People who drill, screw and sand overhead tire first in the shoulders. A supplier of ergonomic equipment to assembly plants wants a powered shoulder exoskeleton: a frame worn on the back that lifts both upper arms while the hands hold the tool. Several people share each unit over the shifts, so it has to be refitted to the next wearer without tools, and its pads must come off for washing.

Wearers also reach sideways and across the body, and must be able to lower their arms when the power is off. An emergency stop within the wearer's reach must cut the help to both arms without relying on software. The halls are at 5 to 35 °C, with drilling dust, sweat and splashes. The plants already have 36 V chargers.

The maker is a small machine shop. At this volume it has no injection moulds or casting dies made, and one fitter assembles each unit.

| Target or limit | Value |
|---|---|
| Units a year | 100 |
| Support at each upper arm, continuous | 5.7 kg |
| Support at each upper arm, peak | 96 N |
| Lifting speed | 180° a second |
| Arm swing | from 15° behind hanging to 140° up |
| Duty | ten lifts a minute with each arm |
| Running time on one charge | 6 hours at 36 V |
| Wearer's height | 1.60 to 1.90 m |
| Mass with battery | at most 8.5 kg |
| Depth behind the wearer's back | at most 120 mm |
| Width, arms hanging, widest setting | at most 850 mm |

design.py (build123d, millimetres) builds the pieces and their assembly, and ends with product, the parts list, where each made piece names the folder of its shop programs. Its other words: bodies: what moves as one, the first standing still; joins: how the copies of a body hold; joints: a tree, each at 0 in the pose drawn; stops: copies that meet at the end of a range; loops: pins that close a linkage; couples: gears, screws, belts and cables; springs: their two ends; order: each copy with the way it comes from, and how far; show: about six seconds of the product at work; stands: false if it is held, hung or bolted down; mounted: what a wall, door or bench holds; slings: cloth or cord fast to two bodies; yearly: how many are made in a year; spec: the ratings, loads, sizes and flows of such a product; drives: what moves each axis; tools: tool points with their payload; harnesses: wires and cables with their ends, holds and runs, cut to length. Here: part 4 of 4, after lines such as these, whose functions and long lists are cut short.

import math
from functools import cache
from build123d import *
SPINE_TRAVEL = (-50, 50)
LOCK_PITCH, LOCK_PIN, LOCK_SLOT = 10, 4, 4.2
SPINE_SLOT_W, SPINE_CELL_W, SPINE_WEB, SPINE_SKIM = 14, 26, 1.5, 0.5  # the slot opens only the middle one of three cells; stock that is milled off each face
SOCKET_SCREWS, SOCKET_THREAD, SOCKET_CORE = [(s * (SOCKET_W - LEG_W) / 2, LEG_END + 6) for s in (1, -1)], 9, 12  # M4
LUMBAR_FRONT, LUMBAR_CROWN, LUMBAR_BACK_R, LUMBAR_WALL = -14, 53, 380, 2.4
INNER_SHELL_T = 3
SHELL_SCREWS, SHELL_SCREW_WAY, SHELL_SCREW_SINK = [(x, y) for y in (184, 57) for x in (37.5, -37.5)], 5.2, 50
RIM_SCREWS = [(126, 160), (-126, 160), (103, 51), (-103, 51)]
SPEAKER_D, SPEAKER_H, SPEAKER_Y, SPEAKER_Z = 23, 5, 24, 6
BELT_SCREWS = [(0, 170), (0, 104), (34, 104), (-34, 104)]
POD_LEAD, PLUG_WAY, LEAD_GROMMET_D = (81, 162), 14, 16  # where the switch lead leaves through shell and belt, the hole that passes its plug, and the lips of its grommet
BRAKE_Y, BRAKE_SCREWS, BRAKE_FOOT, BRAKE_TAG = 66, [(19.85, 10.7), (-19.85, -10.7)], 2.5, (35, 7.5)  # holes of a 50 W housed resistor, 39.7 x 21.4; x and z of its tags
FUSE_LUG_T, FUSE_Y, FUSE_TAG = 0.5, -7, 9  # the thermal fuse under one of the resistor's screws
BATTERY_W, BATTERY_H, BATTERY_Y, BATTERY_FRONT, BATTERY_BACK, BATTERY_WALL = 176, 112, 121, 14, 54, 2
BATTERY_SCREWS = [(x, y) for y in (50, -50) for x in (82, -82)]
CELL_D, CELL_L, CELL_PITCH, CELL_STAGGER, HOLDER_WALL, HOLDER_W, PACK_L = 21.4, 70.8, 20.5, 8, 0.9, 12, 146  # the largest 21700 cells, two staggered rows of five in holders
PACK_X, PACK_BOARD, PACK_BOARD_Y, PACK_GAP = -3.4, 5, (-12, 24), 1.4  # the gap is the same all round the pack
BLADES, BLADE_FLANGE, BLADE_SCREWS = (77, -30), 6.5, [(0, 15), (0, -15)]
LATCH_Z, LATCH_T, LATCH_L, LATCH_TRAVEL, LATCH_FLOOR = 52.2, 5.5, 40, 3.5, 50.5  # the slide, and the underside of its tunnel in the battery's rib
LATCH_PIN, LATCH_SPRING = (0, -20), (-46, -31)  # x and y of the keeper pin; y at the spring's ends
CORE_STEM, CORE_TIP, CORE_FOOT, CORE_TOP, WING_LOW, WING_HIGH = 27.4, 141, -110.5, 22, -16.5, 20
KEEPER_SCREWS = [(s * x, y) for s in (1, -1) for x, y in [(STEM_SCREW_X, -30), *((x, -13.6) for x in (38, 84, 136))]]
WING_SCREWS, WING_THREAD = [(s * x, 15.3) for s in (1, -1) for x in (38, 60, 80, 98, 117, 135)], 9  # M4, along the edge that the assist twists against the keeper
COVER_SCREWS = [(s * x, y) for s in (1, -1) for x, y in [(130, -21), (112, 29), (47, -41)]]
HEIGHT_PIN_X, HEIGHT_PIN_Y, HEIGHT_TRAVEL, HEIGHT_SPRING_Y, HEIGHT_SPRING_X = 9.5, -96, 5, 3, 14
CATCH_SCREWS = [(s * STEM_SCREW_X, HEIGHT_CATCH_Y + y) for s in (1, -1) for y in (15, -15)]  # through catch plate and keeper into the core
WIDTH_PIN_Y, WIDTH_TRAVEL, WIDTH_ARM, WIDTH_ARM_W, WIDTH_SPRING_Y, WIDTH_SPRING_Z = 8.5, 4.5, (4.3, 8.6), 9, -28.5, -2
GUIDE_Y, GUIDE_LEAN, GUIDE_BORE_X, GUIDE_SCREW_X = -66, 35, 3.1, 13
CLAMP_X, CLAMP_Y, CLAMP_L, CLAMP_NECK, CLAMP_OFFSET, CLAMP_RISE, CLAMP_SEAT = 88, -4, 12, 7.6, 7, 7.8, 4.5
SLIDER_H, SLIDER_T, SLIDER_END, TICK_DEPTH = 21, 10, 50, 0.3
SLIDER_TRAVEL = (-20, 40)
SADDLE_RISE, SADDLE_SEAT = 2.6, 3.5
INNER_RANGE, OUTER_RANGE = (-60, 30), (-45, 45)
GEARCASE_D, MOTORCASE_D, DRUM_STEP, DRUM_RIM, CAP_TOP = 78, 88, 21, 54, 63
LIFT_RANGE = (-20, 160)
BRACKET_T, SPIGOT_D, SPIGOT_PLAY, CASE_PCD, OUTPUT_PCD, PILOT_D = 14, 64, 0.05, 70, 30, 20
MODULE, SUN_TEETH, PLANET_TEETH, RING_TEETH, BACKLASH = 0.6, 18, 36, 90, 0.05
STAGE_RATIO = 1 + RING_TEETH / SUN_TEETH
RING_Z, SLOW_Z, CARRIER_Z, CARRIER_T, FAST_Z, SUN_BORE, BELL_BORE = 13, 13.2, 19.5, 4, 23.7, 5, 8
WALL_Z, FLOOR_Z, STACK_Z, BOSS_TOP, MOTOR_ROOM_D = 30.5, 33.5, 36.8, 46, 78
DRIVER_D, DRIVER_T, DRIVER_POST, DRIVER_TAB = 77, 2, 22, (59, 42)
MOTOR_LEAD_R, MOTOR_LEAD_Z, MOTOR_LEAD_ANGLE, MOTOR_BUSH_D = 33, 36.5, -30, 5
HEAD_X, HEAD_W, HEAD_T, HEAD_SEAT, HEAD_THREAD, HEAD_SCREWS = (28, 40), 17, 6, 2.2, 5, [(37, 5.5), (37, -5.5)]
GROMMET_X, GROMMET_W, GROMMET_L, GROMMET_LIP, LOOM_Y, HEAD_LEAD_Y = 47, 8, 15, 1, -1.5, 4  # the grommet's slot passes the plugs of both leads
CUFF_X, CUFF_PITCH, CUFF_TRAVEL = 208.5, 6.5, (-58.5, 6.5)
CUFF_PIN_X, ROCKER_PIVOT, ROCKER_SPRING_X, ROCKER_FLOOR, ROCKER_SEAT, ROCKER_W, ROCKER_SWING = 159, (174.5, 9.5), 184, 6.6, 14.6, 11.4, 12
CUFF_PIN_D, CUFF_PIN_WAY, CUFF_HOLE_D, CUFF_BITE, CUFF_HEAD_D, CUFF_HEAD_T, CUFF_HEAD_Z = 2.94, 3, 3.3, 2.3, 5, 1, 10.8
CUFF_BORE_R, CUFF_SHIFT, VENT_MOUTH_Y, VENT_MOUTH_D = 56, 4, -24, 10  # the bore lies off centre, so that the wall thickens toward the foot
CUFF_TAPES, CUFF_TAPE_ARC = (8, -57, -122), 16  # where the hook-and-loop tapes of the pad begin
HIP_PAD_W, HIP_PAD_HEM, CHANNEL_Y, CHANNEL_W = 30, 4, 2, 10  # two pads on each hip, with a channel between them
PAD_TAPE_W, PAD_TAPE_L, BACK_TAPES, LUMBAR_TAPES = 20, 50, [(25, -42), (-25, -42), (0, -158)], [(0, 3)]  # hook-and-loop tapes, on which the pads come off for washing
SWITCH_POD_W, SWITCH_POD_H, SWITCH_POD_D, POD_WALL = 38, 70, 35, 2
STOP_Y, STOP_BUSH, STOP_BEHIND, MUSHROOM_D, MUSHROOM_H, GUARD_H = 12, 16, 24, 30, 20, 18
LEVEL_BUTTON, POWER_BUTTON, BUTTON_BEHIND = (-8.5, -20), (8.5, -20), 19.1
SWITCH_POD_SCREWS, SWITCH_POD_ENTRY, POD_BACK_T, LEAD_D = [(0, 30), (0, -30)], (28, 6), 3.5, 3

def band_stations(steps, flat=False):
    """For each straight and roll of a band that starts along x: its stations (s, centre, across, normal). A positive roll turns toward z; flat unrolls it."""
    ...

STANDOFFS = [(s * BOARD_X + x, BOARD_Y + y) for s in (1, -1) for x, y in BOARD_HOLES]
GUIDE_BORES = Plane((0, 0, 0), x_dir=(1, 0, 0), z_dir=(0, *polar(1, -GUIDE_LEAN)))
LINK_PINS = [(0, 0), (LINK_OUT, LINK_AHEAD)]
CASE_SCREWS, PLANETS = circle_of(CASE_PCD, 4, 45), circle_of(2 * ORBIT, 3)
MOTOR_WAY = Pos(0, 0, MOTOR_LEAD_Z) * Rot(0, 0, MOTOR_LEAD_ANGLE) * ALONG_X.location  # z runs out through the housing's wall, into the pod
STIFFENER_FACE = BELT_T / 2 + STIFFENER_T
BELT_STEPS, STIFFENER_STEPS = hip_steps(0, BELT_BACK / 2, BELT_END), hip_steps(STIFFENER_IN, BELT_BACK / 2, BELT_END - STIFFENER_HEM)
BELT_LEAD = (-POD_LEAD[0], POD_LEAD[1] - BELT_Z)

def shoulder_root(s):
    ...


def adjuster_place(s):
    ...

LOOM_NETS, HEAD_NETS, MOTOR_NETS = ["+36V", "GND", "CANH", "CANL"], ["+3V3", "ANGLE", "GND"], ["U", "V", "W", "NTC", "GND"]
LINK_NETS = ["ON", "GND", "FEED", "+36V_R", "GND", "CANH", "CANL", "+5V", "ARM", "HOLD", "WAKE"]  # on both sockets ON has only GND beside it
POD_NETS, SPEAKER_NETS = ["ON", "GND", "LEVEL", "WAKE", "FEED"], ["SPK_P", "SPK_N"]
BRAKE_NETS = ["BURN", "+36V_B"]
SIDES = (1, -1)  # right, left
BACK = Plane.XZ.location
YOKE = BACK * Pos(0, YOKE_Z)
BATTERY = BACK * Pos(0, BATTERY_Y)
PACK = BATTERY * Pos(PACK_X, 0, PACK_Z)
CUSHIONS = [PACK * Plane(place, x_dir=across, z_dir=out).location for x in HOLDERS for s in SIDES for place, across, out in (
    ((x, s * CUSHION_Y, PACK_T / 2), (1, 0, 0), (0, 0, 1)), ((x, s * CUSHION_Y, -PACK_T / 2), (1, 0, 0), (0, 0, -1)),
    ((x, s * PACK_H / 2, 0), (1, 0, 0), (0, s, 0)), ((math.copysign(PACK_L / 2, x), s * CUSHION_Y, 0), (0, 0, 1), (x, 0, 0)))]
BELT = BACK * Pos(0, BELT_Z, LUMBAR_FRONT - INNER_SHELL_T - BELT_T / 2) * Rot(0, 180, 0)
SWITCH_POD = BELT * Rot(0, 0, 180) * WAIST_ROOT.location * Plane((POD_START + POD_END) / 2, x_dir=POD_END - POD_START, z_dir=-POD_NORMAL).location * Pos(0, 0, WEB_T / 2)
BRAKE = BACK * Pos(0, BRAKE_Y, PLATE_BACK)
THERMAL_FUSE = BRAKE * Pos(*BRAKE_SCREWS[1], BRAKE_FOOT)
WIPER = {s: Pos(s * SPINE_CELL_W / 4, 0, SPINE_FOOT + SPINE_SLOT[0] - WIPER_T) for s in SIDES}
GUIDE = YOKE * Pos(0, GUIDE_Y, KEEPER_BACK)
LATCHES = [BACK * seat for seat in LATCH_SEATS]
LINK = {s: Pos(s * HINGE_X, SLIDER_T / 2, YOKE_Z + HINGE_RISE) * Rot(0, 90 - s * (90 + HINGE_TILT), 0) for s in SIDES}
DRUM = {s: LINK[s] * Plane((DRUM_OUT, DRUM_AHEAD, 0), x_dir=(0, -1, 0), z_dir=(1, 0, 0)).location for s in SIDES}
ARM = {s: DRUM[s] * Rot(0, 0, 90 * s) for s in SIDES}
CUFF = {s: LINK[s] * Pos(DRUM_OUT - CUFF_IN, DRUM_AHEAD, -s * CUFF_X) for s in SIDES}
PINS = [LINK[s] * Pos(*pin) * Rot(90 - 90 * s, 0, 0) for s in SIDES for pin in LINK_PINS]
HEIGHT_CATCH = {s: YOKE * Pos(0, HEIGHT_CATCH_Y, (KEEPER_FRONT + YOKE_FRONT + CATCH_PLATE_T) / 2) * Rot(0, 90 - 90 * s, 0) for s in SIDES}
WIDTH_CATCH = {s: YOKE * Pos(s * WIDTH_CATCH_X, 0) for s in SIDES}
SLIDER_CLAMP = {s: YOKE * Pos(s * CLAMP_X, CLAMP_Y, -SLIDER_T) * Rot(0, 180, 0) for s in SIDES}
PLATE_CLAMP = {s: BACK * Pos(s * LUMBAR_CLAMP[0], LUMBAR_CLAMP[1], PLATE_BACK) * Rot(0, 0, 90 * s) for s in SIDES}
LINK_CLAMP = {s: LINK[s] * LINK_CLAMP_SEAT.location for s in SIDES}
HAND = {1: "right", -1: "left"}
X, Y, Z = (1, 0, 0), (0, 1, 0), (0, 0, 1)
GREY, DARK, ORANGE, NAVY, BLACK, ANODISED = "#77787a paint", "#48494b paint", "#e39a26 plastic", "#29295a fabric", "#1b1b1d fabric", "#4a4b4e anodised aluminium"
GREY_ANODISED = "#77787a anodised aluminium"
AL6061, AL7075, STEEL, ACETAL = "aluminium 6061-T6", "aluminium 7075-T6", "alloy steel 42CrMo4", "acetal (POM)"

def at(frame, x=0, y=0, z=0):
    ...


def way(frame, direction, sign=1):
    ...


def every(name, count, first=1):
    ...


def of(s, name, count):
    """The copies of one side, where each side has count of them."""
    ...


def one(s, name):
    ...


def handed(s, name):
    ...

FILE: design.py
def put(copies, frame, direction, travel):
    """A step of the order: the copies come from that far along a direction of the frame."""
    return {"put": [copies] if isinstance(copies, str) else copies, "from": way(frame, direction, math.copysign(1, travel)), "travel": abs(travel)}


def group(name, frame, direction, travel, *steps):
    return [{"group": name, "steps": [{"put": [steps[0]]}, *steps[1:]]}, put("@" + name, frame, direction, travel)]


def thread(male, d, pitch, z0, z1):
    return {"male": male, "d": d, "pitch": pitch, "from": [0, 0, z0], "to": [0, 0, z1]}


MADE = [
    ("PA12", GREY, ["Lumbar shell", "Inner shell", "Battery case", "Battery lid", "Yoke cover", "Drum cover", "Drum guard", "Cuff rocker", "Switch pod", "Switch pod back"]),
    ("PA12", DARK, ["Cuff cradle", "Spine cap"]),
    ("PA12", "#222224 plastic", ["Front cover", "Loom guide", "Loom clamp", "Link clamp"]),
    ("PA12", ORANGE, ["Battery latch", "Height catch", "Width catch"]),
    (AL6061, GREY, ["Spine socket"]),
    (AL6061, ANODISED, ["Spine", "Cuff rail"]),
    (AL6061, GREY_ANODISED, ["Drive housing"]),
    (AL6061, "aluminium", ["Lumbar plate", "Crush sleeve", "Bearing spacer"]),
    (AL7075, GREY_ANODISED, ["Arm bar"]),
    (AL7075, ANODISED, ["Yoke core", "Catch plate", "Right slider", "Left slider", "Link", "Drum bracket", "Cuff carriage"]),
    (AL7075, "aluminium", ["Keeper plate", "Rotor bell", "Cuff plate"]),
    (STEEL, "blackened steel", ["Ring gear", "Stage carrier", "Output carrier", "Cuff pin"]),  # from quenched and tempered bar
    (STEEL, "steel", ["Planet", "Fast sun", "Slow sun"]),  # hardened through; greased for life, with their bushes and the roller ring, behind the output seal
    ("bearing steel 100Cr6", "steel", ["Output pin", "Stage pin"]),
    ("stainless steel 420", "blackened steel", ["Hinge pin"]),
    ("stainless steel 304", "stainless steel", ["Strap plate", "Belt plate", "Inner spacer", "Rotor shaft"]),  # the shaft is cold-drawn, and doesn't short the encoder's magnet
    ("phosphor bronze", "bronze", ["Thrust plate", "Sun washer"]),
    ("stainless spring steel 301", "stainless steel", ["Latch spring", "Height spring", "Width spring", "Rocker spring", "Clamp ring"]),
    (ACETAL, "#3c3d3f plastic", ["Spine liner", "Slider liner", "Front liner"]),
    ("PP", "black plastic", ["Belt stiffener"]),
    ("fabric", NAVY, ["Belt", "Lumbar pad", "Right shoulder strap", "Left shoulder strap"]),  # knitted spacer fabric; the laser seals its edges
    ("fabric", NAVY, ["Strap doubler"]),
    ("foam", NAVY, ["Back pad", "Hip pad", "Strap pad"]),  # EVA sheet that is sold faced with jersey
    ("foam", BLACK, ["Cuff pad"]),
    ("foam", "black foam", ["Cell cushion", "Case gasket", "Cap gasket", "Tab seal", "Spine wiper"]),  # closed-cell EPDM sponge
    ("fabric", BLACK, ["Right lower strap", "Left lower strap", "Strap tab", "Chest strap", "Waist strap", "Cuff strap"]),
    ("FR4", "green", ["Controller board", "Power board", "Driver board"]),
]
BLACK_SCREWS = {  # those that go into metal are set with medium thread locker
    "Spine bolt": "ISO7380 M5x30", "Socket screw with thread lock": "ISO7380 M4x10", "Spine stop screw": "ISO4762 M3x4", "Board screw": "ISO7380 M3x6", "Shell screw": "ISO4762 M2.5x6", "Rim screw": "TAPPING 2.9x9.5",
    "Plug screw": "TAPPING 2.2x6.5", "Battery screw": "TAPPING 2.9x9.5", "Keeper screw": "ISO7380 M2.5x8", "Catch screw": "ISO4762 M2.5x16", "Guide screw": "ISO7380 M2.5x5", "Slider stop screw": "ISO7380 M3x10",
    "Clamp screw": "ISO7380 M3x8", "Cover screw": "ISO4762 M3x10", "Crown screw": "ISO7380 M3x6", "Link screw": "ISO7380 M3x10", "Wing screw": "ISO7380 M4x10", "Resistor screw": "ISO7380 M3x6",
    "Case screw": "ISO4762 M4x25", "Driver screw": "ISO7380 M3x6", "Cap screw": "ISO4762 M2x6", "Head screw": "ISO4762 M2x8", "Output screw": "ISO10642 M4x20", "Cradle screw": "ISO10642 M3x8",
    "Rail screw": "ISO4762 M2.5x8", "Cuff screw": "ISO7380 M4x12", "Belt screw": "ISO7380 M4x20", "Pod screw": "TAPPING 2.9x9.5", "Strap screw": "ISO7380 M4x35", "Hinge clip": "DIN6799 6",
}
STANDARD = {  # the encoder's magnet is magnetised across its diameter, and the rotor bearings are sealed
    "Clinch nut": "CLINCH M4", "Standoff": "STANDOFF M3x8", "Cover insert": "INSERT M3x5", "Latch pin": "ISO2338 2.5x8", "Height pin": "ISO2338 4x14",
    "Width pin": "ISO2338 4x22", "Ring pin": "ISO2338 3x10", "Spine nut": "CLINCH M3", "Rocker pivot": "ISO2338 2.5x24", "Stop pin": "ISO2338 8x14", "Cradle insert": "INSERT M3x5",
    "Rotor outer ring": "BEARING 686", "Rotor inner ring": "BEARING 686", "Encoder magnet": "MAGNET 6x2.5",
}
MOTOR = "frameless brushless outrunner motor 6211, 36 V 75 W, 1.05 ohm, 0.5 Nm rated at 3 A, 1.5 Nm peak, 2000 rpm, with winding thermistor"
BUTTON = "momentary push-button switch, M7 bush, 50 V 0.5 A"
ROLLER = "crossed-roller bearing CRBT 405 A, 40 x 51 x 5"
UNITS = {
    "Stator": (MOTOR, "copper", "steel", 175), "Magnet ring": (MOTOR, "steel", "steel", 50),
    "Roller outer ring": (ROLLER, "steel", "bearing steel 100Cr6", 15), "Roller inner ring": (ROLLER, "steel", "bearing steel 100Cr6", 14),
    "Planet bush": ("oiled sintered bronze bush ISO 2795 4 x 7 x 6", "bronze", "sintered bronze", 1),
    "Output seal": ("radial shaft seal G 43 x 53 x 4", "black rubber", "rubber NBR", 4),
    "Hinge bush": ("polymer flanged plain bush 8 x 10 x 7.5, flange 15 x 1", "dark grey plastic", "PA6", 0.5),
    "Stop pad": ("polyurethane buffer 8.5 x 7, 95 Shore A", "black rubber", "TPU", 0.5),
    "Loom grommet": ("slit oval rubber grommet for two cables, slot 15 x 8, wall 8", "black rubber", "rubber EPDM", 1),
    "Motor grommet": ("flanged rubber cable bush 2.6 x 5 x 5", "black rubber", "rubber EPDM", 0.1),
    "Lead grommet": ("slit rubber grommet for a 3 mm cable, hole 14, wall 3", "black rubber", "rubber EPDM", 1),
    "Driver post": ("hexagon spacer M3 x 22, male and female", "brass", "brass C360", 4),
    "Cuff spacer": ("spacer ring 4.3 x 7 x 1.2", "brass", "brass C360", 0.2), "Strap spacer": ("spacer sleeve 4.3 x 7 x 22", "brass", "brass C360", 4.5),
    "Belt spacer": ("spacer sleeve 4.3 x 7 x 11", "brass", "brass C360", 2.2),
    "Read head": ("absolute inductive encoder read head, 3.3 V, PWM output, with leads", "black plastic", "PBT-GF30", 3),
    "Hub scale": ("inductive encoder scale, arc R30.5 x 4 x 1, absolute code", "black plastic", "FR4", 1),
    "Cell pack": ("lithium-ion battery pack 10S1P 21700, 36 V 5 Ah, in V0 cell holders, with 8 A protection board and thermistor", "#2f74b5 plastic", "cells", 790),
    "Blade plug": ("battery blade connector, plug, 2 poles, 60 V 15 A", "black plastic", "PBT-GF30 V0", 5),
    "Blade socket": ("battery blade connector, socket, 2 poles, 60 V 15 A", "black plastic", "PBT-GF30 V0", 5),
    "Brake resistor": ("aluminium-housed wirewound resistor HS50, 27 ohm", "#c9a23c anodised aluminium", AL6061, 35),
    "Thermal fuse": ("thermal fuse 77 C, 60 V DC 5 A, insulated, in a screw-on lug", "steel", "brass C260", 2),
    "Stop switch": ("emergency stop switch, 30 mm mushroom, latching, twist to release, M16 bush, changeover, 48 V 3 A", "#c0281e plastic", "PA6", 16),
    "Stop nut": ("panel nut M16 x 1", "chrome", "brass C360", 3),
    "Speaker": ("speaker 23 mm, 32 ohm 0.5 W", "black plastic", "ABS", 4),
    "Level button": (BUTTON, "black plastic", "ABS", 2), "Power button": (BUTTON, "green plastic", "ABS", 2),
    "Button nut": ("panel nut M7 x 0.75", "chrome", "brass C360", 0.7),
    "Waist buckle": ("side-release buckle with two ladder locks, for 50 mm webbing", "black plastic", ACETAL, 34),
    "Chest buckle": ("side-release buckle with two ladder locks, for 20 mm webbing", "black plastic", ACETAL, 9),
    "Adjuster": ("ladder-lock buckle for 32 mm webbing", "black plastic", ACETAL, 5),
    "Tail keeper": ("elastic webbing keeper loop, 40 x 8", BLACK, "fabric", 0.5),
    "Hook tape": ("sew-on hook tape, 50 x 80", BLACK, "fabric", 1.5), "Loop tape": ("sew-on loop tape, 50 x 80", BLACK, "fabric", 1.5),
    "Hip tape": ("low-profile hook-and-loop fastener 20 x 220, sew-on hook half and self-adhesive loop half", BLACK, "fabric", 2.4),
    "Cuff tape": ("low-profile hook-and-loop fastener 16 x 50, sew-on hook half and self-adhesive loop half", BLACK, "fabric", 0.5),
    "Pad tape": ("low-profile hook-and-loop fastener 20 x 50, both halves, self-adhesive", BLACK, "fabric", 0.7),
    "Strap tape": ("low-profile hook-and-loop fastener 6 x 30, sew-on hook half and self-adhesive loop half", BLACK, "fabric", 0.1),
}
PIECES = {name: {"folder": name.lower().replace(" ", "_"), "material": material, "finish": finish} for material, finish, names in MADE for name in names}
PIECES |= {name: {"bought": kind, "finish": "blackened steel"} for name, kind in BLACK_SCREWS.items()} | {name: {"bought": kind} for name, kind in STANDARD.items()}
PIECES |= {name: dict(zip(("bought", "finish", "material", "grams"), unit)) for name, unit in UNITS.items()}
PIECES["Driver post"]["threads"] = [thread(True, 3, 0.5, 0, -6), thread(False, 3, 0.5, DRIVER_POST, DRIVER_POST - 7)]
PIECES["Level button"]["threads"] = PIECES["Power button"]["threads"] = [thread(True, 7, 0.75, 3, -2)]
PIECES["Button nut"]["threads"] = [thread(False, 7, 0.75, 0, 1.8)]
PIECES["Stop switch"]["threads"], PIECES["Stop nut"]["threads"] = [thread(True, STOP_BUSH, 1, 0, -10)], [thread(False, STOP_BUSH, 1, 0, 3)]

BACK_PAD_TAPES = every("Pad tape", len(BACK_TAPES), 2)
bodies = {
    "frame": ["Lumbar plate-1"],
    "yoke": ["Yoke core-1", "Spine liner-1", "Front liner-1", "Keeper plate-1", "Loom guide-1", "Yoke cover-1", "Front cover-1", "Catch plate-1", "Crown screw-1", "Back pad-1", "Chest buckle-1", "Height spring-1",
             *every("Keeper screw", len(KEEPER_SCREWS)), *every("Wing screw", len(WING_SCREWS)), *every("Cover insert", len(COVER_SCREWS)), *every("Cover screw", len(COVER_SCREWS)),
             *every("Catch screw", len(CATCH_SCREWS)), *BACK_PAD_TAPES, *every("Strap screw", 4), *every("Strap plate", 2, 3), *every("Strap spacer", 4), *every("Strap tape", 4),
             *(one(s, name) for s in SIDES for name in ("Slider liner", "Guide screw", "Width spring", "Strap doubler", "Strap pad", "Strap tab", "Adjuster", "Tail keeper", "Chest strap")), *(handed(s, "shoulder strap") for s in SIDES)],
    "battery": ["Battery case-1", "Battery lid-1", "Cell pack-1", "Blade socket-1", *every("Cell cushion", len(CUSHIONS)), *every("Battery screw", 4), *every("Latch spring", 2), *every("Latch pin", 2)],
}
joints = [
    {"name": "spine", "type": "slide", "on": "frame", "moves": "yoke", "at": at(YOKE, 0, HEIGHT_PIN_Y), "axis": Z, "range": SPINE_TRAVEL,
     "after": {f"{HAND[s]} height catch": HEIGHT_TRAVEL for s in SIDES}, "holds_by": ["Height pin-1", "Spine-1"]},
    {"name": "battery", "type": "slide", "on": "frame", "moves": "battery", "at": at(BATTERY, z=BATTERY_FRONT), "axis": way(BACK, Z), "range": [0, 50], "comes_out": True,
     "after": {"upper latch": LATCH_TRAVEL, "lower latch": LATCH_TRAVEL}, "holds_by": ["Battery latch-1", "Lumbar shell-1"]},
]
stops = [{"joint": "spine", "at": end, "between": ["Spine stop screw-1", "Yoke core-1"]} for end in SPINE_TRAVEL] + [{"joint": "battery", "at": 0, "between": ["Battery lid-1", "Lumbar shell-1"]}]
springs = [{"copy": "Height spring-1", **{end: [f"{HAND[s]} height catch", at(HEIGHT_CATCH[s], HEIGHT_SPRING_X, HEIGHT_SPRING_Y)] for end, s in zip(("from", "to"), SIDES)}}]
joins = [*([copy, "Lumbar plate-1", "press"] for copy in every("Clinch nut", len(BELT_SCREWS)) + every("Standoff", len(STANDOFFS))),
         *([copy, "Yoke cover-1", "press"] for copy in every("Cover insert", len(COVER_SCREWS))),  # knurled and set hot
         *([copy, "Cell pack-1", "glue"] for copy in every("Cell cushion", len(CUSHIONS))), ["Blade socket-1", "Battery lid-1", "glue"], ["Battery lid-1", "Battery case-1", "glue"],
         ["Speaker-1", "Inner shell-1", "glue"], ["Lead grommet-1", "Inner shell-1", "press"],
         ["Belt stiffener-1", "Belt-1", "sew"], *([copy, "Belt stiffener-1", "sew"] for copy in every("Hip tape", 4)),
         *([copy, host, "glue"] for copy, host in zip(every("Pad tape", 4), ("Belt plate-1", "Front cover-1", "Front cover-1", "Catch plate-1"))),
         # Only a tape's loop half sticks to its pad, and peels off with it for washing and to reach the screws
         ["Lumbar pad-1", "Pad tape-1", "glue"], *(["Back pad-1", copy, "glue"] for copy in BACK_PAD_TAPES), *([*pair, "glue"] for pair in zip(every("Hip pad", 4), every("Hip tape", 4))),
         ["Spine nut-1", "Spine-1", "press"], *([copy, "Spine-1", "glue"] for copy in ("Spine cap-1", *every("Spine wiper", 2)))]
loops, couples, drives, tools = [], [], [], []

for k, (name, frame) in enumerate(zip(("upper latch", "lower latch"), LATCHES), 1):
    bodies[name] = [f"Battery latch-{k}"]
    joints.append({"name": name, "type": "slide", "on": "battery", "moves": name, "at": at(frame, z=LATCH_Z), "axis": way(frame, Y, -1), "range": [0, LATCH_TRAVEL]})
    stops += [{"joint": name, "at": end, "between": [f"Battery latch-{k}", f"Latch pin-{k}"]} for end in (0, LATCH_TRAVEL)]
    springs.append({"copy": f"Latch spring-{k}", "from": [name, at(frame, 0, LATCH_SPRING[1], LATCH_Z + LATCH_T / 2)], "to": ["battery", at(frame, 0, LATCH_SPRING[0], LATCH_Z + LATCH_T / 2)]})
    joins.append([f"Latch pin-{k}", "Battery case-1", "glue"])

for s in SIDES:
    c, n, slider, lift_axis = lambda name: one(s, name), lambda name: f"{HAND[s]} {name}", handed(s, "slider"), way(DRUM[s], Z, s)
    bodies |= {
        n("height catch"): [c("Height catch"), c("Height pin")],
        n("width catch"): [c("Width catch"), c("Width pin")],
        n("slider"): [slider, c("Loom clamp"), c("Slider stop screw"), of(s, "Hinge pin", 2)[0], of(s, "Hinge clip", 2)[0]],
        n("link"): [c("Link"), c("Link clamp"), *of(s, "Link screw", 2), *of(s, "Hinge bush", 4)],
        n("drum"): [*map(c, ("Drum bracket", "Loom grommet", "Motor grommet", "Output seal", "Roller outer ring", "Clamp ring", "Case gasket", "Ring gear", "Ring pin", "Thrust plate", "Drive housing", "Drum guard", "Bearing spacer", "Stator", "Driver board", "Cap gasket", "Tab seal", "Drum cover", "Read head")),
                    *(copy for name, count in (("Stop pad", 2), ("Case screw", 4), ("Rotor outer ring", 2), ("Driver post", 3), ("Driver screw", 3), ("Cap screw", 3), ("Head screw", 2)) for copy in of(s, name, count)),
                    of(s, "Hinge pin", 2)[1], of(s, "Hinge clip", 2)[1]],
        n("rotor"): [*map(c, ("Rotor shaft", "Rotor bell", "Magnet ring", "Encoder magnet", "Fast sun", "Inner spacer")), *of(s, "Rotor inner ring", 2)],
        n("stage carrier"): [c("Stage carrier"), c("Slow sun"), *of(s, "Stage pin", 3)],
        n("arm"): [*map(c, ("Arm bar", "Output carrier", "Sun washer", "Roller inner ring", "Stop pin", "Hub scale", "Cuff rail", "Rocker pivot", "Rocker spring")), *of(s, "Output pin", 3), *of(s, "Output screw", 6), *of(s, "Rail screw", 6)],
        n("cuff rocker"): [c("Cuff rocker")],
        n("cuff pin"): [c("Cuff pin")],
        n("cuff"): [*map(c, ("Cuff carriage", "Cuff cradle", "Cuff plate", "Cuff strap", "Hook tape", "Loop tape", "Cuff pad", "Strap plate")),
                    *of(s, "Cradle insert", 4), *of(s, "Cradle screw", 4), *of(s, "Cuff spacer", 2), *of(s, "Cuff screw", 2), *of(s, "Cuff tape", len(CUFF_TAPES))],
    }
    # name, type, on, moves, place, axis, range, the two copies that meet at each end, further words
    for name, kind, on, moves, place, axis, ends, meet, more in [
        ("height catch", "slide", "yoke", "height catch", at(HEIGHT_CATCH[s], 20), way(HEIGHT_CATCH[s], X, -1), (0, HEIGHT_TRAVEL), [c("Height pin"), "Keeper plate-1"], {}),
        ("width catch", "slide", "yoke", "width catch", at(WIDTH_CATCH[s]), Z, (0, WIDTH_TRAVEL), [c("Width pin"), "Keeper plate-1"], {}),
        ("width", "slide", "yoke", "slider", at(WIDTH_CATCH[s], z=-SLIDER_T / 2), (s, 0, 0), SLIDER_TRAVEL, [c("Loom clamp"), "Keeper plate-1"], {"after": {n("width catch"): WIDTH_TRAVEL}, "holds_by": [c("Width pin"), slider]}),
        ("inner hinge", "hinge", n("slider"), "link", at(LINK[s]), way(LINK[s], Z), INNER_RANGE, [c("Link"), slider], {"holds_by": "posed"}),  # free: the wearer's arm holds it, and it swings to its stop when taken off
        ("outer hinge", "hinge", n("link"), "drum", at(LINK[s], *LINK_PINS[1]), way(LINK[s], Z), OUTER_RANGE, [c("Drum bracket"), c("Link")], {"holds_by": "posed"}),  # free: the wearer's arm holds it
        ("lift", "hinge", n("drum"), "arm", at(DRUM[s]), lift_axis, LIFT_RANGE, None, {}),
        ("cuff rocker", "hinge", n("arm"), "cuff rocker", at(ARM[s], ROCKER_PIVOT[0], 0, ROCKER_PIVOT[1]), way(ARM[s], Y), (0, ROCKER_SWING), [c("Cuff rocker"), c("Arm bar")], {}),
        ("cuff", "slide", n("arm"), "cuff", at(ARM[s], CUFF_X), way(ARM[s], X), CUFF_TRAVEL, [c("Cuff carriage"), c("Cuff rail")], {"after": {n("cuff rocker"): ROCKER_SWING}, "holds_by": [c("Cuff pin"), c("Cuff carriage")]}),
    ]:
        joints.append({"name": n(name), "type": kind, "on": on, "moves": n(moves), "at": place, "axis": axis, "range": ends, **more})
        stops += [{"joint": n(name), "at": end, "between": meet} for end in ends if meet]
    joints += [{"name": n(name), "type": "hinge", "on": n("drum"), "moves": n(name), "at": at(DRUM[s], z=z), "axis": lift_axis} for name, z in (("stage carrier", CARRIER_Z), ("rotor", STACK_Z))]
    pin_head = at(ARM[s], CUFF_PIN_X, 0, CUFF_HEAD_Z)
    joints.append({"name": n("cuff pin"), "type": "slide", "on": n("arm"), "moves": n("cuff pin"), "at": pin_head, "axis": way(ARM[s], Z)})
    loops.append({"between": [n("cuff rocker"), n("cuff pin")], "type": "slot", "at": pin_head, "axis": way(ARM[s], Y), "along": way(ARM[s], X)})
    for k, (copy, bush) in enumerate(zip(of(s, "Planet", 6), of(s, "Planet bush", 6))):
        name, (carrier, driver, z) = n(f"planet {k + 1}"), [("arm", "lift", SLOW_Z), ("stage carrier", "stage carrier", FAST_Z)][k // 3]
        bodies[name] = [copy, bush]
        joins.append([bush, copy, "press"])
        joints.append({"name": name, "type": "hinge", "on": n(carrier), "moves": name, "at": at(DRUM[s], *PLANETS[k % 3], z), "axis": lift_axis})
        couples.append({"follows": name, "drive": n(driver), "ratio": -RING_TEETH / PLANET_TEETH, "between": [copy, c("Ring gear")], "planet": True})
        if k % 3 == 0:
            couples.append({"follows": n(("stage carrier", "rotor")[k // 3]), "drive": n(driver), "ratio": STAGE_RATIO, "between": [c(("Slow sun", "Fast sun")[k // 3]), copy], "planet": True})
    springs += [{"copy": c("Width spring"), "from": [n("width catch"), at(WIDTH_CATCH[s], 0, WIDTH_SPRING_Y, WIDTH_SPRING_Z)], "to": ["yoke", at(WIDTH_CATCH[s], 0, WING_LOW, WIDTH_SPRING_Z)]},
                {"copy": c("Rocker spring"), "from": [n("arm"), at(ARM[s], ROCKER_SPRING_X, 0, ROCKER_FLOOR)], "to": [n("cuff rocker"), at(ARM[s], ROCKER_SPRING_X, 0, ROCKER_SEAT)]}]
    joins += [[copy, c(host), how] for name, count, host, how in [
        ("Height pin", 1, "Height catch", "glue"), ("Width pin", 1, "Width catch", "glue"), ("Hinge bush", 4, "Link", "press"), ("Stop pad", 2, "Drum bracket", "glue"), ("Loom grommet", 1, "Drum bracket", "press"),
        ("Motor grommet", 1, "Drive housing", "press"), ("Output seal", 1, "Drum bracket", "press"), ("Ring gear", 1, "Drive housing", "press"), ("Ring pin", 1, "Drive housing", "press"),
        ("Rotor outer ring", 2, "Drive housing", "press"), ("Stator", 1, "Drive housing", "glue"), ("Drum guard", 1, "Drive housing", "glue"), ("Rotor inner ring", 2, "Rotor shaft", "press"),
        ("Rotor bell", 1, "Rotor shaft", "press"), ("Fast sun", 1, "Rotor shaft", "press"), ("Magnet ring", 1, "Rotor bell", "glue"), ("Encoder magnet", 1, "Rotor shaft", "glue"),
        ("Slow sun", 1, "Stage carrier", "press"), ("Stage pin", 3, "Stage carrier", "press"), ("Output pin", 3, "Output carrier", "press"), ("Stop pin", 1, "Arm bar", "press"),
        ("Tab seal", 1, "Drum cover", "glue"), ("Hub scale", 1, "Arm bar", "glue"), ("Rocker pivot", 1, "Arm bar", "press"), ("Cradle insert", 4, "Cuff cradle", "press"),
        ("Cuff tape", len(CUFF_TAPES), "Cuff strap", "sew"), ("Cuff tape", len(CUFF_TAPES), "Cuff pad", "glue"), ("Hook tape", 1, "Cuff strap", "sew"), ("Loop tape", 1, "Cuff strap", "sew"),
        ("Strap tape", 2, "Strap doubler", "sew"), ("Strap tape", 2, "Strap pad", "glue"), ("Chest strap", 1, "Strap tab", "sew")] for copy in of(s, name, count)]
    joins += [*([c(name), handed(s, "shoulder strap"), "sew"] for name in ("Strap tab", "Strap doubler", "Tail keeper")), [c("Waist strap"), "Belt-1", "sew"], [handed(s, "lower strap"), "Belt stiffener-1", "sew"]]
    # The tab is looped round the adjuster's bar and sewn to itself; chest and waist straps are hitched round the bars of their buckles' ladder locks, and are drawn tight by their tails
    joins += [[c("Adjuster"), c("Strap tab"), "sew"], [c("Chest strap"), "Chest buckle-1", "tie"], [c("Waist strap"), "Waist buckle-1", "tie"]]
    # 0.425 Nm x 36 x 85% is 13 Nm: 2.5 A and 6.8 W, which warm the housing by 29 K if held without end
    # The driver limits the peak to 20 Nm; 180 degrees a second is 1080 rpm at the rotor
    drives.append({"joint": n("lift"), "by": [c("Stator"), c("Magnet ring")], "rated": 13, "peak": 20, "speed": 180, "brake": False})
    tools.append({"on": c("Cuff cradle"), "at": at(CUFF[s]), "payload_kg": 5.7})  # the 56 N that 12 Nm give on 215; arm bar and cuff take 0.8 Nm, and the 7.2 Nm left up to the peak bring it to full speed in about 0.15 s


def drum_steps(s):
    c, n, drum, arm = lambda name: one(s, name), lambda name: f"{HAND[s]} {name}", DRUM[s], ARM[s]
    bearings, rail_screws = list(zip(of(s, "Rotor outer ring", 2), of(s, "Rotor inner ring", 2))), of(s, "Rail screw", 6)
    planets = [group(n(f"planet {k}"), drum, Z, 15, planet, put(bush, drum, Z, 10)) for k, (planet, bush) in enumerate(zip(of(s, "Planet", 6), of(s, "Planet bush", 6)), 1)]
    rotor = group(n("rotor"), drum, Z, 40, c("Rotor bell"), put(c("Rotor shaft"), drum, Z, -20), put(c("Magnet ring"), drum, Z, -30), put(c("Encoder magnet"), drum, Z, 10))
    motor = group(n("motor"), drum, Z, 30, c("Drive housing"), put(bearings[0], drum, Z, -40), put([c("Bearing spacer"), c("Inner spacer")], drum, Z, -40), put(bearings[1], drum, Z, -40),
                  put(c("Thrust plate"), drum, Z, -30), put(c("Ring pin"), drum, X, 20), put(c("Ring gear"), drum, Z, -30), put(c("Motor grommet"), drum * MOTOR_WAY, Z, 15),
                  put(c("Stator"), drum, Z, 30), *rotor, put(c("Fast sun"), drum, Z, -30))
    bar = group(n("arm"), drum, Z, -30, c("Arm bar"), put(c("Stop pin"), arm, Z, 25), put(c("Hub scale"), arm, Z, 20), put(c("Cuff carriage"), arm, Z, -25), put(c("Cuff rail"), arm, Z, -25),
                put(rail_screws[:3], arm, Y, 25), put(rail_screws[3:], arm, Y, -25), put(c("Rocker spring"), arm, Z, 15),
                *group(n("cuff rocker"), arm, Z, 20, c("Cuff rocker"), put(c("Cuff pin"), arm, X, -10)), put(c("Rocker pivot"), arm, Y, 45))
    return group(n("drum"), LINK[s], Y, 30, c("Drum bracket"), put([c("Output seal"), c("Read head"), *of(s, "Stop pad", 2)], drum, Z, -30), put(of(s, "Head screw", 2), drum, Z, -30), put(c("Loom grommet"), drum, Z, 15),
                 put([c("Roller outer ring"), c("Roller inner ring")], drum, Z, 15), put([c("Clamp ring"), c("Case gasket")], drum, Z, 15),
                 *group(n("output carrier"), drum, Z, 15, c("Output carrier"), put(of(s, "Output pin", 3), drum, Z, 15)), *bar, put(of(s, "Output screw", 6), drum, Z, -35), put(c("Sun washer"), drum, Z, 15),
                 *sum(planets[:3], []), *group(n("stage carrier"), drum, Z, 15, c("Stage carrier"), put(c("Slow sun"), drum, Z, -10), put(of(s, "Stage pin", 3), drum, Z, 15)),
                 *sum(planets[3:], []), *motor, put(of(s, "Case screw", 4), drum, Z, 55), put(of(s, "Driver post", 3), drum, Z, 35), put(c("Cap gasket"), drum, Z, 10),
                 put(c("Driver board"), drum, Z, 25), put(of(s, "Driver screw", 3), drum, Z, 15), put(c("Drum guard"), drum, Z, 45))


def drum_cover_steps(s):
    """The cover's pod is slid over the board's tab from behind, then the cap is lowered on the rim."""
    name = f"{HAND[s]} drum cover"
    built, _ = group(name, DRUM[s], Z, 0, one(s, "Drum cover"), {"put": [one(s, "Tab seal")], "path": [way(DRUM[s], Z, -15), way(DRUM[s], X, -90)]})
    return [built, {"put": ["@" + name], "path": [way(DRUM[s], Z, 6.5), way(DRUM[s], X, 25), way(DRUM[s], Z, 55)]}, put(of(s, "Cap screw", 3), DRUM[s], Z, 20)]


def hinge_steps(s, k):
    frame = PINS[1 - s + k]
    return [put(of(s, "Hinge pin", 2)[k], frame, Z, 55), put(of(s, "Hinge clip", 2)[k], frame, X, -12)]


def shoulder_steps(s):
    bushes = [{"put": [copy], "path": [way(PINS[1 - s], Z, 12 if k % 2 else -12), way(LINK[s], Y if k // 2 else X, 25 if k // 2 else -25)]} for k, copy in enumerate(of(s, "Hinge bush", 4))]
    return [*group(f"{HAND[s]} link", LINK[s], X, 30, one(s, "Link"), *bushes), *hinge_steps(s, 0), *drum_steps(s), *hinge_steps(s, 1),
            put(one(s, "Link clamp"), LINK_CLAMP[s], Z, 20), put(of(s, "Link screw", 2), LINK_CLAMP[s], Z, 20)]


def cuff_steps(s):
    c, cuff = lambda name: one(s, name), CUFF[s]
    from_inside = lambda name, count=1: {"put": of(s, name, count), "path": [way(cuff, X, -25), way(cuff, Z, -80 * s)]}
    return [*group(f"{HAND[s]} cuff cradle", cuff, X, -15, c("Cuff cradle"), from_inside("Cradle insert", 4), from_inside("Cuff plate"), from_inside("Cradle screw", 4)),
            *group(f"{HAND[s]} cuff strap", cuff, Z, -90 * s, c("Cuff strap"), put(c("Loop tape"), cuff, Z, 60), put([c("Hook tape"), *of(s, "Cuff tape", len(CUFF_TAPES))], cuff, Z, 60)),
            from_inside("Cuff spacer", 2), from_inside("Strap plate"), from_inside("Cuff screw", 2), {"put": [c("Cuff pad")], "path": [way(cuff, (-6, 6, 0)), way(cuff, Z, -90 * s)]}]


def threaded(*copies):
    return [{"put": [copy], "in_place": "threaded"} for copy in copies]


# All seams are sewn before the textiles go on the frame: at their steps, lower and chest straps are only threaded and closed
order = [
    {"put": ["Lumbar plate-1"]}, put(every("Clinch nut", len(BELT_SCREWS)), BACK, Z, 10), put(every("Standoff", len(STANDOFFS)), BACK, Z, -15),
    *group("spine", BACK, Z, 20, "Spine-1", put(["Spine nut-1", *every("Crush sleeve", 2)], BACK, Z, -25), put("Spine cap-1", BACK, Y, 15)), put("Spine socket-1", BACK, Z, 30), put(every("Spine bolt", 2), BACK, Z, -40),
    put(every("Socket screw with thread lock", len(SOCKET_SCREWS)), BACK, Z, -20),
    put(["Controller board-1", "Power board-1", "Brake resistor-1"], BACK, Z, 30), put("Thermal fuse-1", BACK, Z, 30), put(every("Board screw", len(STANDOFFS)) + every("Resistor screw", 2), BACK, Z, 30),
    put(every("Loom clamp", 2, 3), BACK, Z, 30), put(every("Clamp screw", 2), BACK, Z, 35),
    *group("yoke", BACK, Y, 150, "Yoke core-1", put(["Spine liner-1", *every("Slider liner", 2)], BACK, Z, -30), put([handed(s, "slider") for s in SIDES], BACK, Z, -25), put("Front liner-1", BACK, Z, -10),
           put("Keeper plate-1", BACK, Z, -10), put(every("Keeper screw", len(KEEPER_SCREWS)) + every("Wing screw", len(WING_SCREWS)), BACK, Z, -15),
           put(every("Loom clamp", 2), BACK, Z, -15), put(every("Slider stop screw", 2), BACK, Z, -20)),
    put("Spine stop screw-1", BACK, Z, 15), put("Loom guide-1", BACK, Z, -20), put(every("Guide screw", 2), BACK, Z, -15),
    *shoulder_steps(1), *shoulder_steps(-1), *drum_cover_steps(1), *drum_cover_steps(-1),
    *({"put": [one(s, "Spine wiper")], "path": [[0, 0, 2 * LOCK_PITCH], [-s * SPINE_CELL_W / 4, 0, 0], [0, 30, 0]]} for s in SIDES),
    *(step for s in SIDES for step in group(f"{HAND[s]} width catch", BACK, Z, 35, one(s, "Width catch"), put(one(s, "Width pin"), BACK, Z, -25), put(one(s, "Width spring"), BACK, Y, 12))),
    *group("yoke cover", BACK, Z, 35, "Yoke cover-1", put(every("Cover insert", len(COVER_SCREWS)), BACK, Z, -10)), put("Crown screw-1", BACK, Z, 15),
    *group("height catches", BACK, Z, -20, "Height catch-1", put("Height spring-1", BACK, X, -20), put("Height catch-2", BACK, X, -20), put(every("Height pin", 2), BACK, Z, 20)),
    put("Catch plate-1", BACK, Z, -20), put(every("Catch screw", len(CATCH_SCREWS)), BACK, Z, -25), put("Front cover-1", BACK, Z, -20), put(every("Cover screw", len(COVER_SCREWS)), BACK, Z, -25),
    *group("inner shell", BACK, Z, -25, "Inner shell-1", put("Speaker-1", BACK, Z, 10)),
    *group("belt", BACK, Z, -20, "Belt-1", put("Belt stiffener-1", BELT, Y, -110), put(every("Hip tape", 4), BELT, Y, -100),
           *({"put": of(s, "Hip pad", 2), "path": [way(BELT, (25 * s, 0, 25)), way(BELT, Y, -100)]} for s in SIDES),
           *group("waist strap", BELT, Y, -90, "Waist buckle-1", *threaded(*every("Waist strap", 2)))),
    put(every("Belt spacer", len(BELT_SCREWS)), BELT, Z, 25), put("Belt plate-1", BELT, Z, 20), put(every("Belt screw", len(BELT_SCREWS)), BELT, Z, 35), put("Pad tape-1", BELT, Z, 20), put("Lumbar pad-1", BELT, Z, 20),
    *group("switch pod", SWITCH_POD, Z, 20, "Switch pod-1", put("Stop switch-1", SWITCH_POD, Z, 45), put("Stop nut-1", SWITCH_POD, Z, -40),
           put(["Level button-1", "Power button-1"], SWITCH_POD, Z, -50), put(every("Button nut", 2), SWITCH_POD, Z, 25)),
    put("Lead grommet-1", BACK, Z, 15),
    put("Switch pod back-1", SWITCH_POD, Z, -15), put(every("Pod screw", 2), SWITCH_POD, Z, -20),
    *group("lumbar shell", BACK, Z, 45, "Lumbar shell-1", put("Blade plug-1", BACK, Z, -45), put(every("Plug screw", 2), BACK, Z, -35)),
    put(every("Shell screw", len(SHELL_SCREWS)), BACK, Z, 80), put(every("Rim screw", len(RIM_SCREWS)), BACK, Z, 75),
    put(BACK_PAD_TAPES, BACK, Z, -20), put("Back pad-1", BACK, Z, -20),
    *(step for s in SIDES for step in group(f"{HAND[s]} shoulder strap", BACK, Z, -20, one(s, "Adjuster"), *threaded(one(s, "Strap tab")), put(handed(s, "shoulder strap"), adjuster_place(s), Y, 50),
                                            *threaded(one(s, "Tail keeper")), put(one(s, "Strap doubler"), shoulder_root(s), Y, -70 * s), put(of(s, "Strap tape", 2), BACK, Z, -15), put(one(s, "Strap pad"), BACK, Z, -15))),
    put(every("Strap spacer", 4), BACK, Z, -35), put(every("Strap plate", 2, 3), BACK, Z, -20), put(every("Strap screw", 4), BACK, Z, -45),
    *threaded(*(handed(s, "lower strap") for s in SIDES)),
    *group("chest strap", BACK, Z, -20, "Chest buckle-1", *threaded(*every("Chest strap", 2))), *cuff_steps(1), *cuff_steps(-1),
    *group("battery", BACK, Z, 55, "Battery case-1", *(put(f"{name}-{k}", frame, Y, 50) for k, frame in enumerate(LATCHES, 1) for name in ("Latch spring", "Battery latch")),
           put(every("Latch pin", 2), BACK, Z, -45), *group("cell pack", BACK, Z, -45, "Cell pack-1", *(put(copy, frame, Z, 10) for copy, frame in zip(every("Cell cushion", len(CUSHIONS)), CUSHIONS))),
           *group("battery lid", BACK, Z, -15, "Battery lid-1", put("Blade socket-1", BACK, Z, 10)), put(every("Battery screw", len(BATTERY_SCREWS)), BACK, Z, -15)),
]
order[-1]["aside"] = {f"Battery latch-{k}": way(frame, Y, -LATCH_TRAVEL) for k, frame in enumerate(LATCHES, 1)}  # the pockets' edges push the latches in by their lead-ins


# Supply: 36 V 5 Ah pack > blade connector > Battery lead > 7 A fuse > high-side switch on the Power board > a 3 A fuse and a loom for each drive (2.2 A rated).
#   5 V 0.6 A, made before that switch, feeds the Controller board and its 3.3 V by the Board link. Each Driver board makes 12 V and 3.3 V, 0.6 A each. All converters bear 60 V.
# Each motor (2.5 A at rated torque; the driver allows 3.9 A, and less once the thermistor is hot) and its thermistor: motor leads to the bridge on its Driver board, which carries the rotor encoder too.
#   From 4.3 A in any phase, which is 22 Nm, comparators shut the bridge without software. The drives have no brake: they must follow the arm.
# Each output encoder: head lead to its Driver board. CAN joins the three processors by a twisted pair in Board link and looms. Speaker: Speaker lead to the Controller board.
# Brake resistor: Brake lead to the clamp on the Power board; from 45 V it takes 75 W, more than the 69 W that both drives can give back to a full pack.
#   Its branch has a 2.5 A fuse, and a thermal fuse on the resistor's foot, which opens within a minute if the clamp stays on.
# Stop switch, by Pod lead and Board link: it joins ON to FEED to run, and latches with ON at GND. The high-side switch conducts only while ON is fed, so the switch or a cut lead stops both drives, without software.
#   That switch needs ARM from the Controller board too, which stays alive, warns, and gives ARM again only after the Power button is pressed.
# Power button: it feeds WAKE, which starts the 5 V; the Controller board keeps it on by HOLD. Held for two seconds, it lowers the assist slowly and switches off. Level button: Pod lead to the Controller board.
def socket(board, ref, **more):
    return {"board": board, "ref": ref, **more}


def wire_ends(copy, by, frame, place, out, row, pitch):
    return {"on": copy, "by": by, "at": at(frame, *place), "out": way(frame, out), "row": way(frame, row), "pitch": pitch}


def grip(copy, frame, place, along):
    return {"by": copy, "at": at(frame, *place), "along": way(frame, along)}


def pin_to_pin(nets, kinds):
    """Single wires of those kinds for all nets but CAN, which takes a twisted pair."""
    singles = [(k, net) for k, net in enumerate(nets, 1) if net not in CAN_CORES]
    pair = [[net, str(k), str(k), CAN_CORES[net], 0.05] for k, net in enumerate(nets, 1) if net in CAN_CORES]
    return {"wires": [[net, f"a.{k}", f"b.{k}", *kind] for (k, net), kind in zip(singles, kinds)],
            "cables": [{"kind": "2xAWG26 PTFE twisted pair", "d": 1.7, "from": "a", "to": "b", "cores": pair}] if pair else []}


def lead(name, after, a, b, via, nets, kinds, **more):
    return {"name": name, "after": after, "ends": {"a": a, "b": b}, "runs": [{"via": ["a", *via, "b"], **more}], **pin_to_pin(nets, kinds)}


LOOM_WIRES, CAN_CORES = [("AWG22 silicone red", 2.2), ("AWG22 silicone black", 2.2)], {"CANH": "yellow", "CANL": "green"}
BRAKE_WIRE = ("AWG22 silicone white", 1.7)
PACK_NETS, PACK_WIRES = ["GND", "BAT"], [("AWG18 silicone black", 4.6), ("AWG18 silicone red", 4.6)]


def shoulder_harnesses(s):
    side, drum, driver, clamps = HAND[s].title(), DRUM[s], one(s, "Driver board"), every("Loom clamp", 4)[s < 0::2]
    grommet_z, motor_way = (HEAD_T + BRACKET_T) / 2, drum * MOTOR_WAY
    loom = lead(f"{side} loom", of(s, "Link screw", 2)[0], socket("Controller board-1" if s > 0 else "Power board-1", "J2"), socket(driver, "J1"),
                [75, at(BACK, s * 62, 186), "plate",
                 410, at(BACK, s * 48, 130, -2), at(BACK, s * 29, 112, -2), at(BACK, s * 10, 130), at(BACK, s * 8.5, 190), at(BACK, s * 8.5, 230), at(WIPER[s], z=-10), at(WIPER[s], z=15), at(BACK, s * 5, 400, 3), "guide",
                 150, at(YOKE, s * 4, -48, -18), at(YOKE, s * 8, -8, -18), at(YOKE, s * 30, 10, -18), "slider",
                 161, at(YOKE, s * 144, 3, -18), at(YOKE, s * 170, 9, -46), "link",
                 110, at(DRUM[s], 56, 0, -33), "grommet", 38],
                [f"+36V_{side[0]}>+36V", *LOOM_NETS[1:]], LOOM_WIRES, cover="braid")
    loom["holds"] = {"plate": grip(clamps[1], PLATE_CLAMP[s], (0, CLAMP_OFFSET, CLAMP_RISE), X), "guide": grip("Loom guide-1", GUIDE * GUIDE_BORES.location, (s * GUIDE_BORE_X, 0, 0), Z),
                     "slider": grip(clamps[0], SLIDER_CLAMP[s], (0, CLAMP_OFFSET, CLAMP_RISE), X), "link": grip(one(s, "Link clamp"), LINK_CLAMP[s], (0, 0, SADDLE_RISE), Y),
                     "grommet": grip(one(s, "Loom grommet"), drum, (GROMMET_X, LOOM_Y, grommet_z), Z)}
    motor = lead(f"{side} motor leads", driver, wire_ends(one(s, "Stator"), "lead", motor_way, (0, 0, MOTOR_LEAD_R), Z, X, 1.3), socket(driver, "J3", fitted_in_place=True),
                 [8.5, "wall", 45, at(drum, 45, -28, 33), at(drum, 50, -22, 25)], MOTOR_NETS, [("AWG22 PTFE black", 2.5)] * 3 + [("AWG28 PTFE white", 0.01)] * 2)
    motor["holds"] = {"wall": grip(one(s, "Motor grommet"), motor_way, (0, 0, (MOTOR_ROOM_D + MOTORCASE_D) / 4), Z)}
    head = lead(f"{side} head lead", driver, wire_ends(one(s, "Read head"), "lead", drum, (HEAD_X[1], HEAD_LEAD_Y, 1.5), X, Y, 1), socket(driver, "J2"),
                [13, "grommet", 40], HEAD_NETS, [(f"AWG28 PTFE {colour}", 0.02) for colour in ("red", "white", "black")])
    head["holds"] = {"grommet": grip(one(s, "Loom grommet"), drum, (GROMMET_X, HEAD_LEAD_Y, grommet_z), Z)}
    return [loom, motor, head]


# The lead to the switch pod lies sunk between the hip pads, in loops sewn to the stiffener, and is glued into the pod's wall
BELT_LOOPS = {f"loop {k}": {"by": "tape", "on": "Belt stiffener-1", "at": at(BELT, -spot.X, CHANNEL_Y, spot.Z), "along": way(BELT, (normal.Z, 0, normal.X))}
              for k, (zone, i) in enumerate(((1, 1), (1, 4), (2, 0), (3, 3)), 1)
              for _, centre, _, normal in [band_stations(BELT_STEPS)[zone][i]] for spot in [centre + normal * (STIFFENER_FACE + LEAD_D / 2 + 0.2)]}
BRAKE_TAGS = {s: wire_ends("Brake resistor-1", "solder", BRAKE, (s * BRAKE_TAG[0], 0, BRAKE_TAG[1]), (s, 0, 0), Y, 2) for s in SIDES}
FUSE_LEADS = {s: wire_ends("Thermal fuse-1", "lead", THERMAL_FUSE, (s * FUSE_TAG, FUSE_Y, FUSE_LUG_T), (s, 0, 0), Y, 2) for s in SIDES}
harnesses = [
    lead("Board link", "Board screw-1", socket("Power board-1", "J3"), socket("Controller board-1", "J1"), [120], LINK_NETS,
         [("AWG26 silicone white", 0.01), ("AWG26 silicone black", 0.6), ("AWG26 silicone blue", 0.01), *LOOM_WIRES, ("AWG26 silicone orange", 0.3),
          *((f"AWG26 silicone {colour}", 0.01) for colour in ("violet", "grey", "brown"))], cover="ties"),
    *shoulder_harnesses(1), *shoulder_harnesses(-1),
    lead("Speaker lead", "@inner shell", wire_ends("Speaker-1", "lead", BACK, (SPEAKER_D / 2, SPEAKER_Y, SPEAKER_Z + 3), X, Y, 1.5), socket("Controller board-1", "J4"),
         [95, at(BACK, 55, 40, -2)], SPEAKER_NETS, [("AWG28 red", 0.15), ("AWG28 black", 0.15)], cover="twisted"),
    {"name": "Pod lead", "after": "@switch pod",
     "ends": {"board": socket("Controller board-1", "J3"),
              "stop": wire_ends("Stop switch-1", "solder", SWITCH_POD, (0, STOP_Y, SWITCH_POD_D - STOP_BEHIND), (0, 0, -1), X, 5),
              **{name: wire_ends(f"{name.title()} button-1", "solder", SWITCH_POD, (*place, SWITCH_POD_D - BUTTON_BEHIND), (0, 0, -1), X, 4) for name, place in (("level", LEVEL_BUTTON), ("power", POWER_BUTTON))}},
     "holds": {"grommet": {**grip("Lead grommet-1", BACK, (*POD_LEAD, LUMBAR_FRONT - INNER_SHELL_T / 2), Z), "after": "Lead grommet-1"}, **BELT_LOOPS,
               "entry": grip("Switch pod-1", SWITCH_POD, (1 - SWITCH_POD_W / 2, *SWITCH_POD_ENTRY), X)},
     "runs": [{"via": ["board", 35, "grommet", 50, at(BELT, *BELT_LEAD, STIFFENER_FACE), at(BELT, 2 - POD_LEAD[0], CHANNEL_Y + 6, STIFFENER_FACE + LEAD_D), "loop 1", 63, "loop 2", 83, "loop 3", 43, "loop 4", 78, "entry"], "cover": "sleeve"},
              ["entry", 32, "stop"], ["entry", 62, at(SWITCH_POD, -12, 5, 4), "level"], ["entry", 72, at(SWITCH_POD, -9, 0, 4), "power"]],
     "wires": [[net, f"board.{POD_NETS.index(net) + 1}", end, f"AWG28 {colour}", 0.01] for net, end, colour in (
         ("FEED", "stop.1", "red"), ("ON", "stop.2", "blue"), ("GND", "stop.3", "black"), ("LEVEL", "level.1", "white"), ("WAKE", "power.1", "brown"))]
     + [["GND", "stop.3", "level.2", "AWG28 black", 0.01], ["FEED", "stop.1", "power.2", "AWG28 red", 0.01]]},
    lead("Battery lead", "Pod screw-1", socket("Power board-1", "J1"), wire_ends("Blade plug-1", "solder", BATTERY, (BLADES[0] - 5, BLADES[1], BLADE_FLANGE - 1.6), (-1, 0, 0), Y, 10),
         [148, at(BACK, 5, 116, 10)], PACK_NETS, PACK_WIRES),
    {"name": "Brake lead", "after": "Resistor screw-1", "ends": {"board": socket("Power board-1", "J4"), "resistor": BRAKE_TAGS[-1], "fuse": FUSE_LEADS[-1]},
     "runs": [["board", 75, at(BRAKE, -70, -10, 9), "resistor"], ["board", 85, at(BRAKE, -70, -18, 9), "fuse"]],
     "wires": [[net, f"board.{k}", f"{end}.1", *BRAKE_WIRE] for k, (net, end) in enumerate(zip(BRAKE_NETS, ("resistor", "fuse")), 1)]},
    lead("Thermal fuse lead", "Resistor screw-1", FUSE_LEADS[1], BRAKE_TAGS[1], [85, at(BRAKE, 46, -14, 7)], BRAKE_NETS[1:], [BRAKE_WIRE]),
    lead("Pack lead", "@cell pack", wire_ends("Cell pack-1", "lead", PACK, (PACK_L / 2 + PACK_BOARD, 15, -4), X, Y, 4),
         wire_ends("Blade socket-1", "solder", BATTERY, (BLADES[0], BLADES[1] + 11, BATTERY_FRONT + 8), Y, X, 5), [52, at(BATTERY, 82, 0, 35)], PACK_NETS, PACK_WIRES),
]

product = {
    "name": "Powered shoulder exoskeleton",
    "yearly": 100,
    "pieces": PIECES, "bodies": bodies, "joins": joins, "joints": joints, "stops": stops, "loops": loops, "couples": couples, "springs": springs, "drives": drives, "tools": tools, "order": order, "harnesses": harnesses,
    "slings": [[handed(s, "lower strap"), "frame", "yoke"] for s in SIDES],
    "stands": False, "mounted": ["Belt stiffener-1"],  # worn: hips and shoulders carry it by belt and straps
    "show": [{"move": {"right lift": 90, "left lift": 90}, "seconds": 1.2},
             {"move": {f"{HAND[s]} {name}": angle for s in SIDES for name, angle in (("inner hinge", 4), ("outer hinge", -22))}, "seconds": 1},
             {"move": {f"{HAND[s]} {name}": angle for s in SIDES for name, angle in (("inner hinge", -6), ("outer hinge", 10), ("lift", 140))}, "seconds": 1.2},
             {"move": {f"{HAND[s]} {name}": 0 for s in SIDES for name in ("inner hinge", "outer hinge", "lift")}, "seconds": 1.4},
             {"move": {f"{HAND[s]} {name}": end for s in SIDES for name, end in (("height catch", HEIGHT_TRAVEL), ("width catch", WIDTH_TRAVEL), ("cuff rocker", ROCKER_SWING))}, "seconds": 0.3},
             {"move": {"spine": 3 * LOCK_PITCH, **{f"{HAND[s]} {name}": to for s in SIDES for name, to in (("width", 3 * LOCK_PITCH), ("cuff", -6 * CUFF_PITCH), ("inner hinge", -30))}}, "seconds": 1},
             {"move": {f"{HAND[s]} {name}": 0 for s in SIDES for name in ("height catch", "width catch", "cuff rocker")}, "seconds": 0.3}],
    "spec": {"grams": 6900, "volts": 36, "run_hours": 6, "loads": [{"on": one(s, "Cuff cradle"), "newtons": 96, "way": [0, -1, 0], "at": at(CUFF[s], -CUFF_SHIFT, -CUFF_BORE_R)} for s in SIDES]},
}
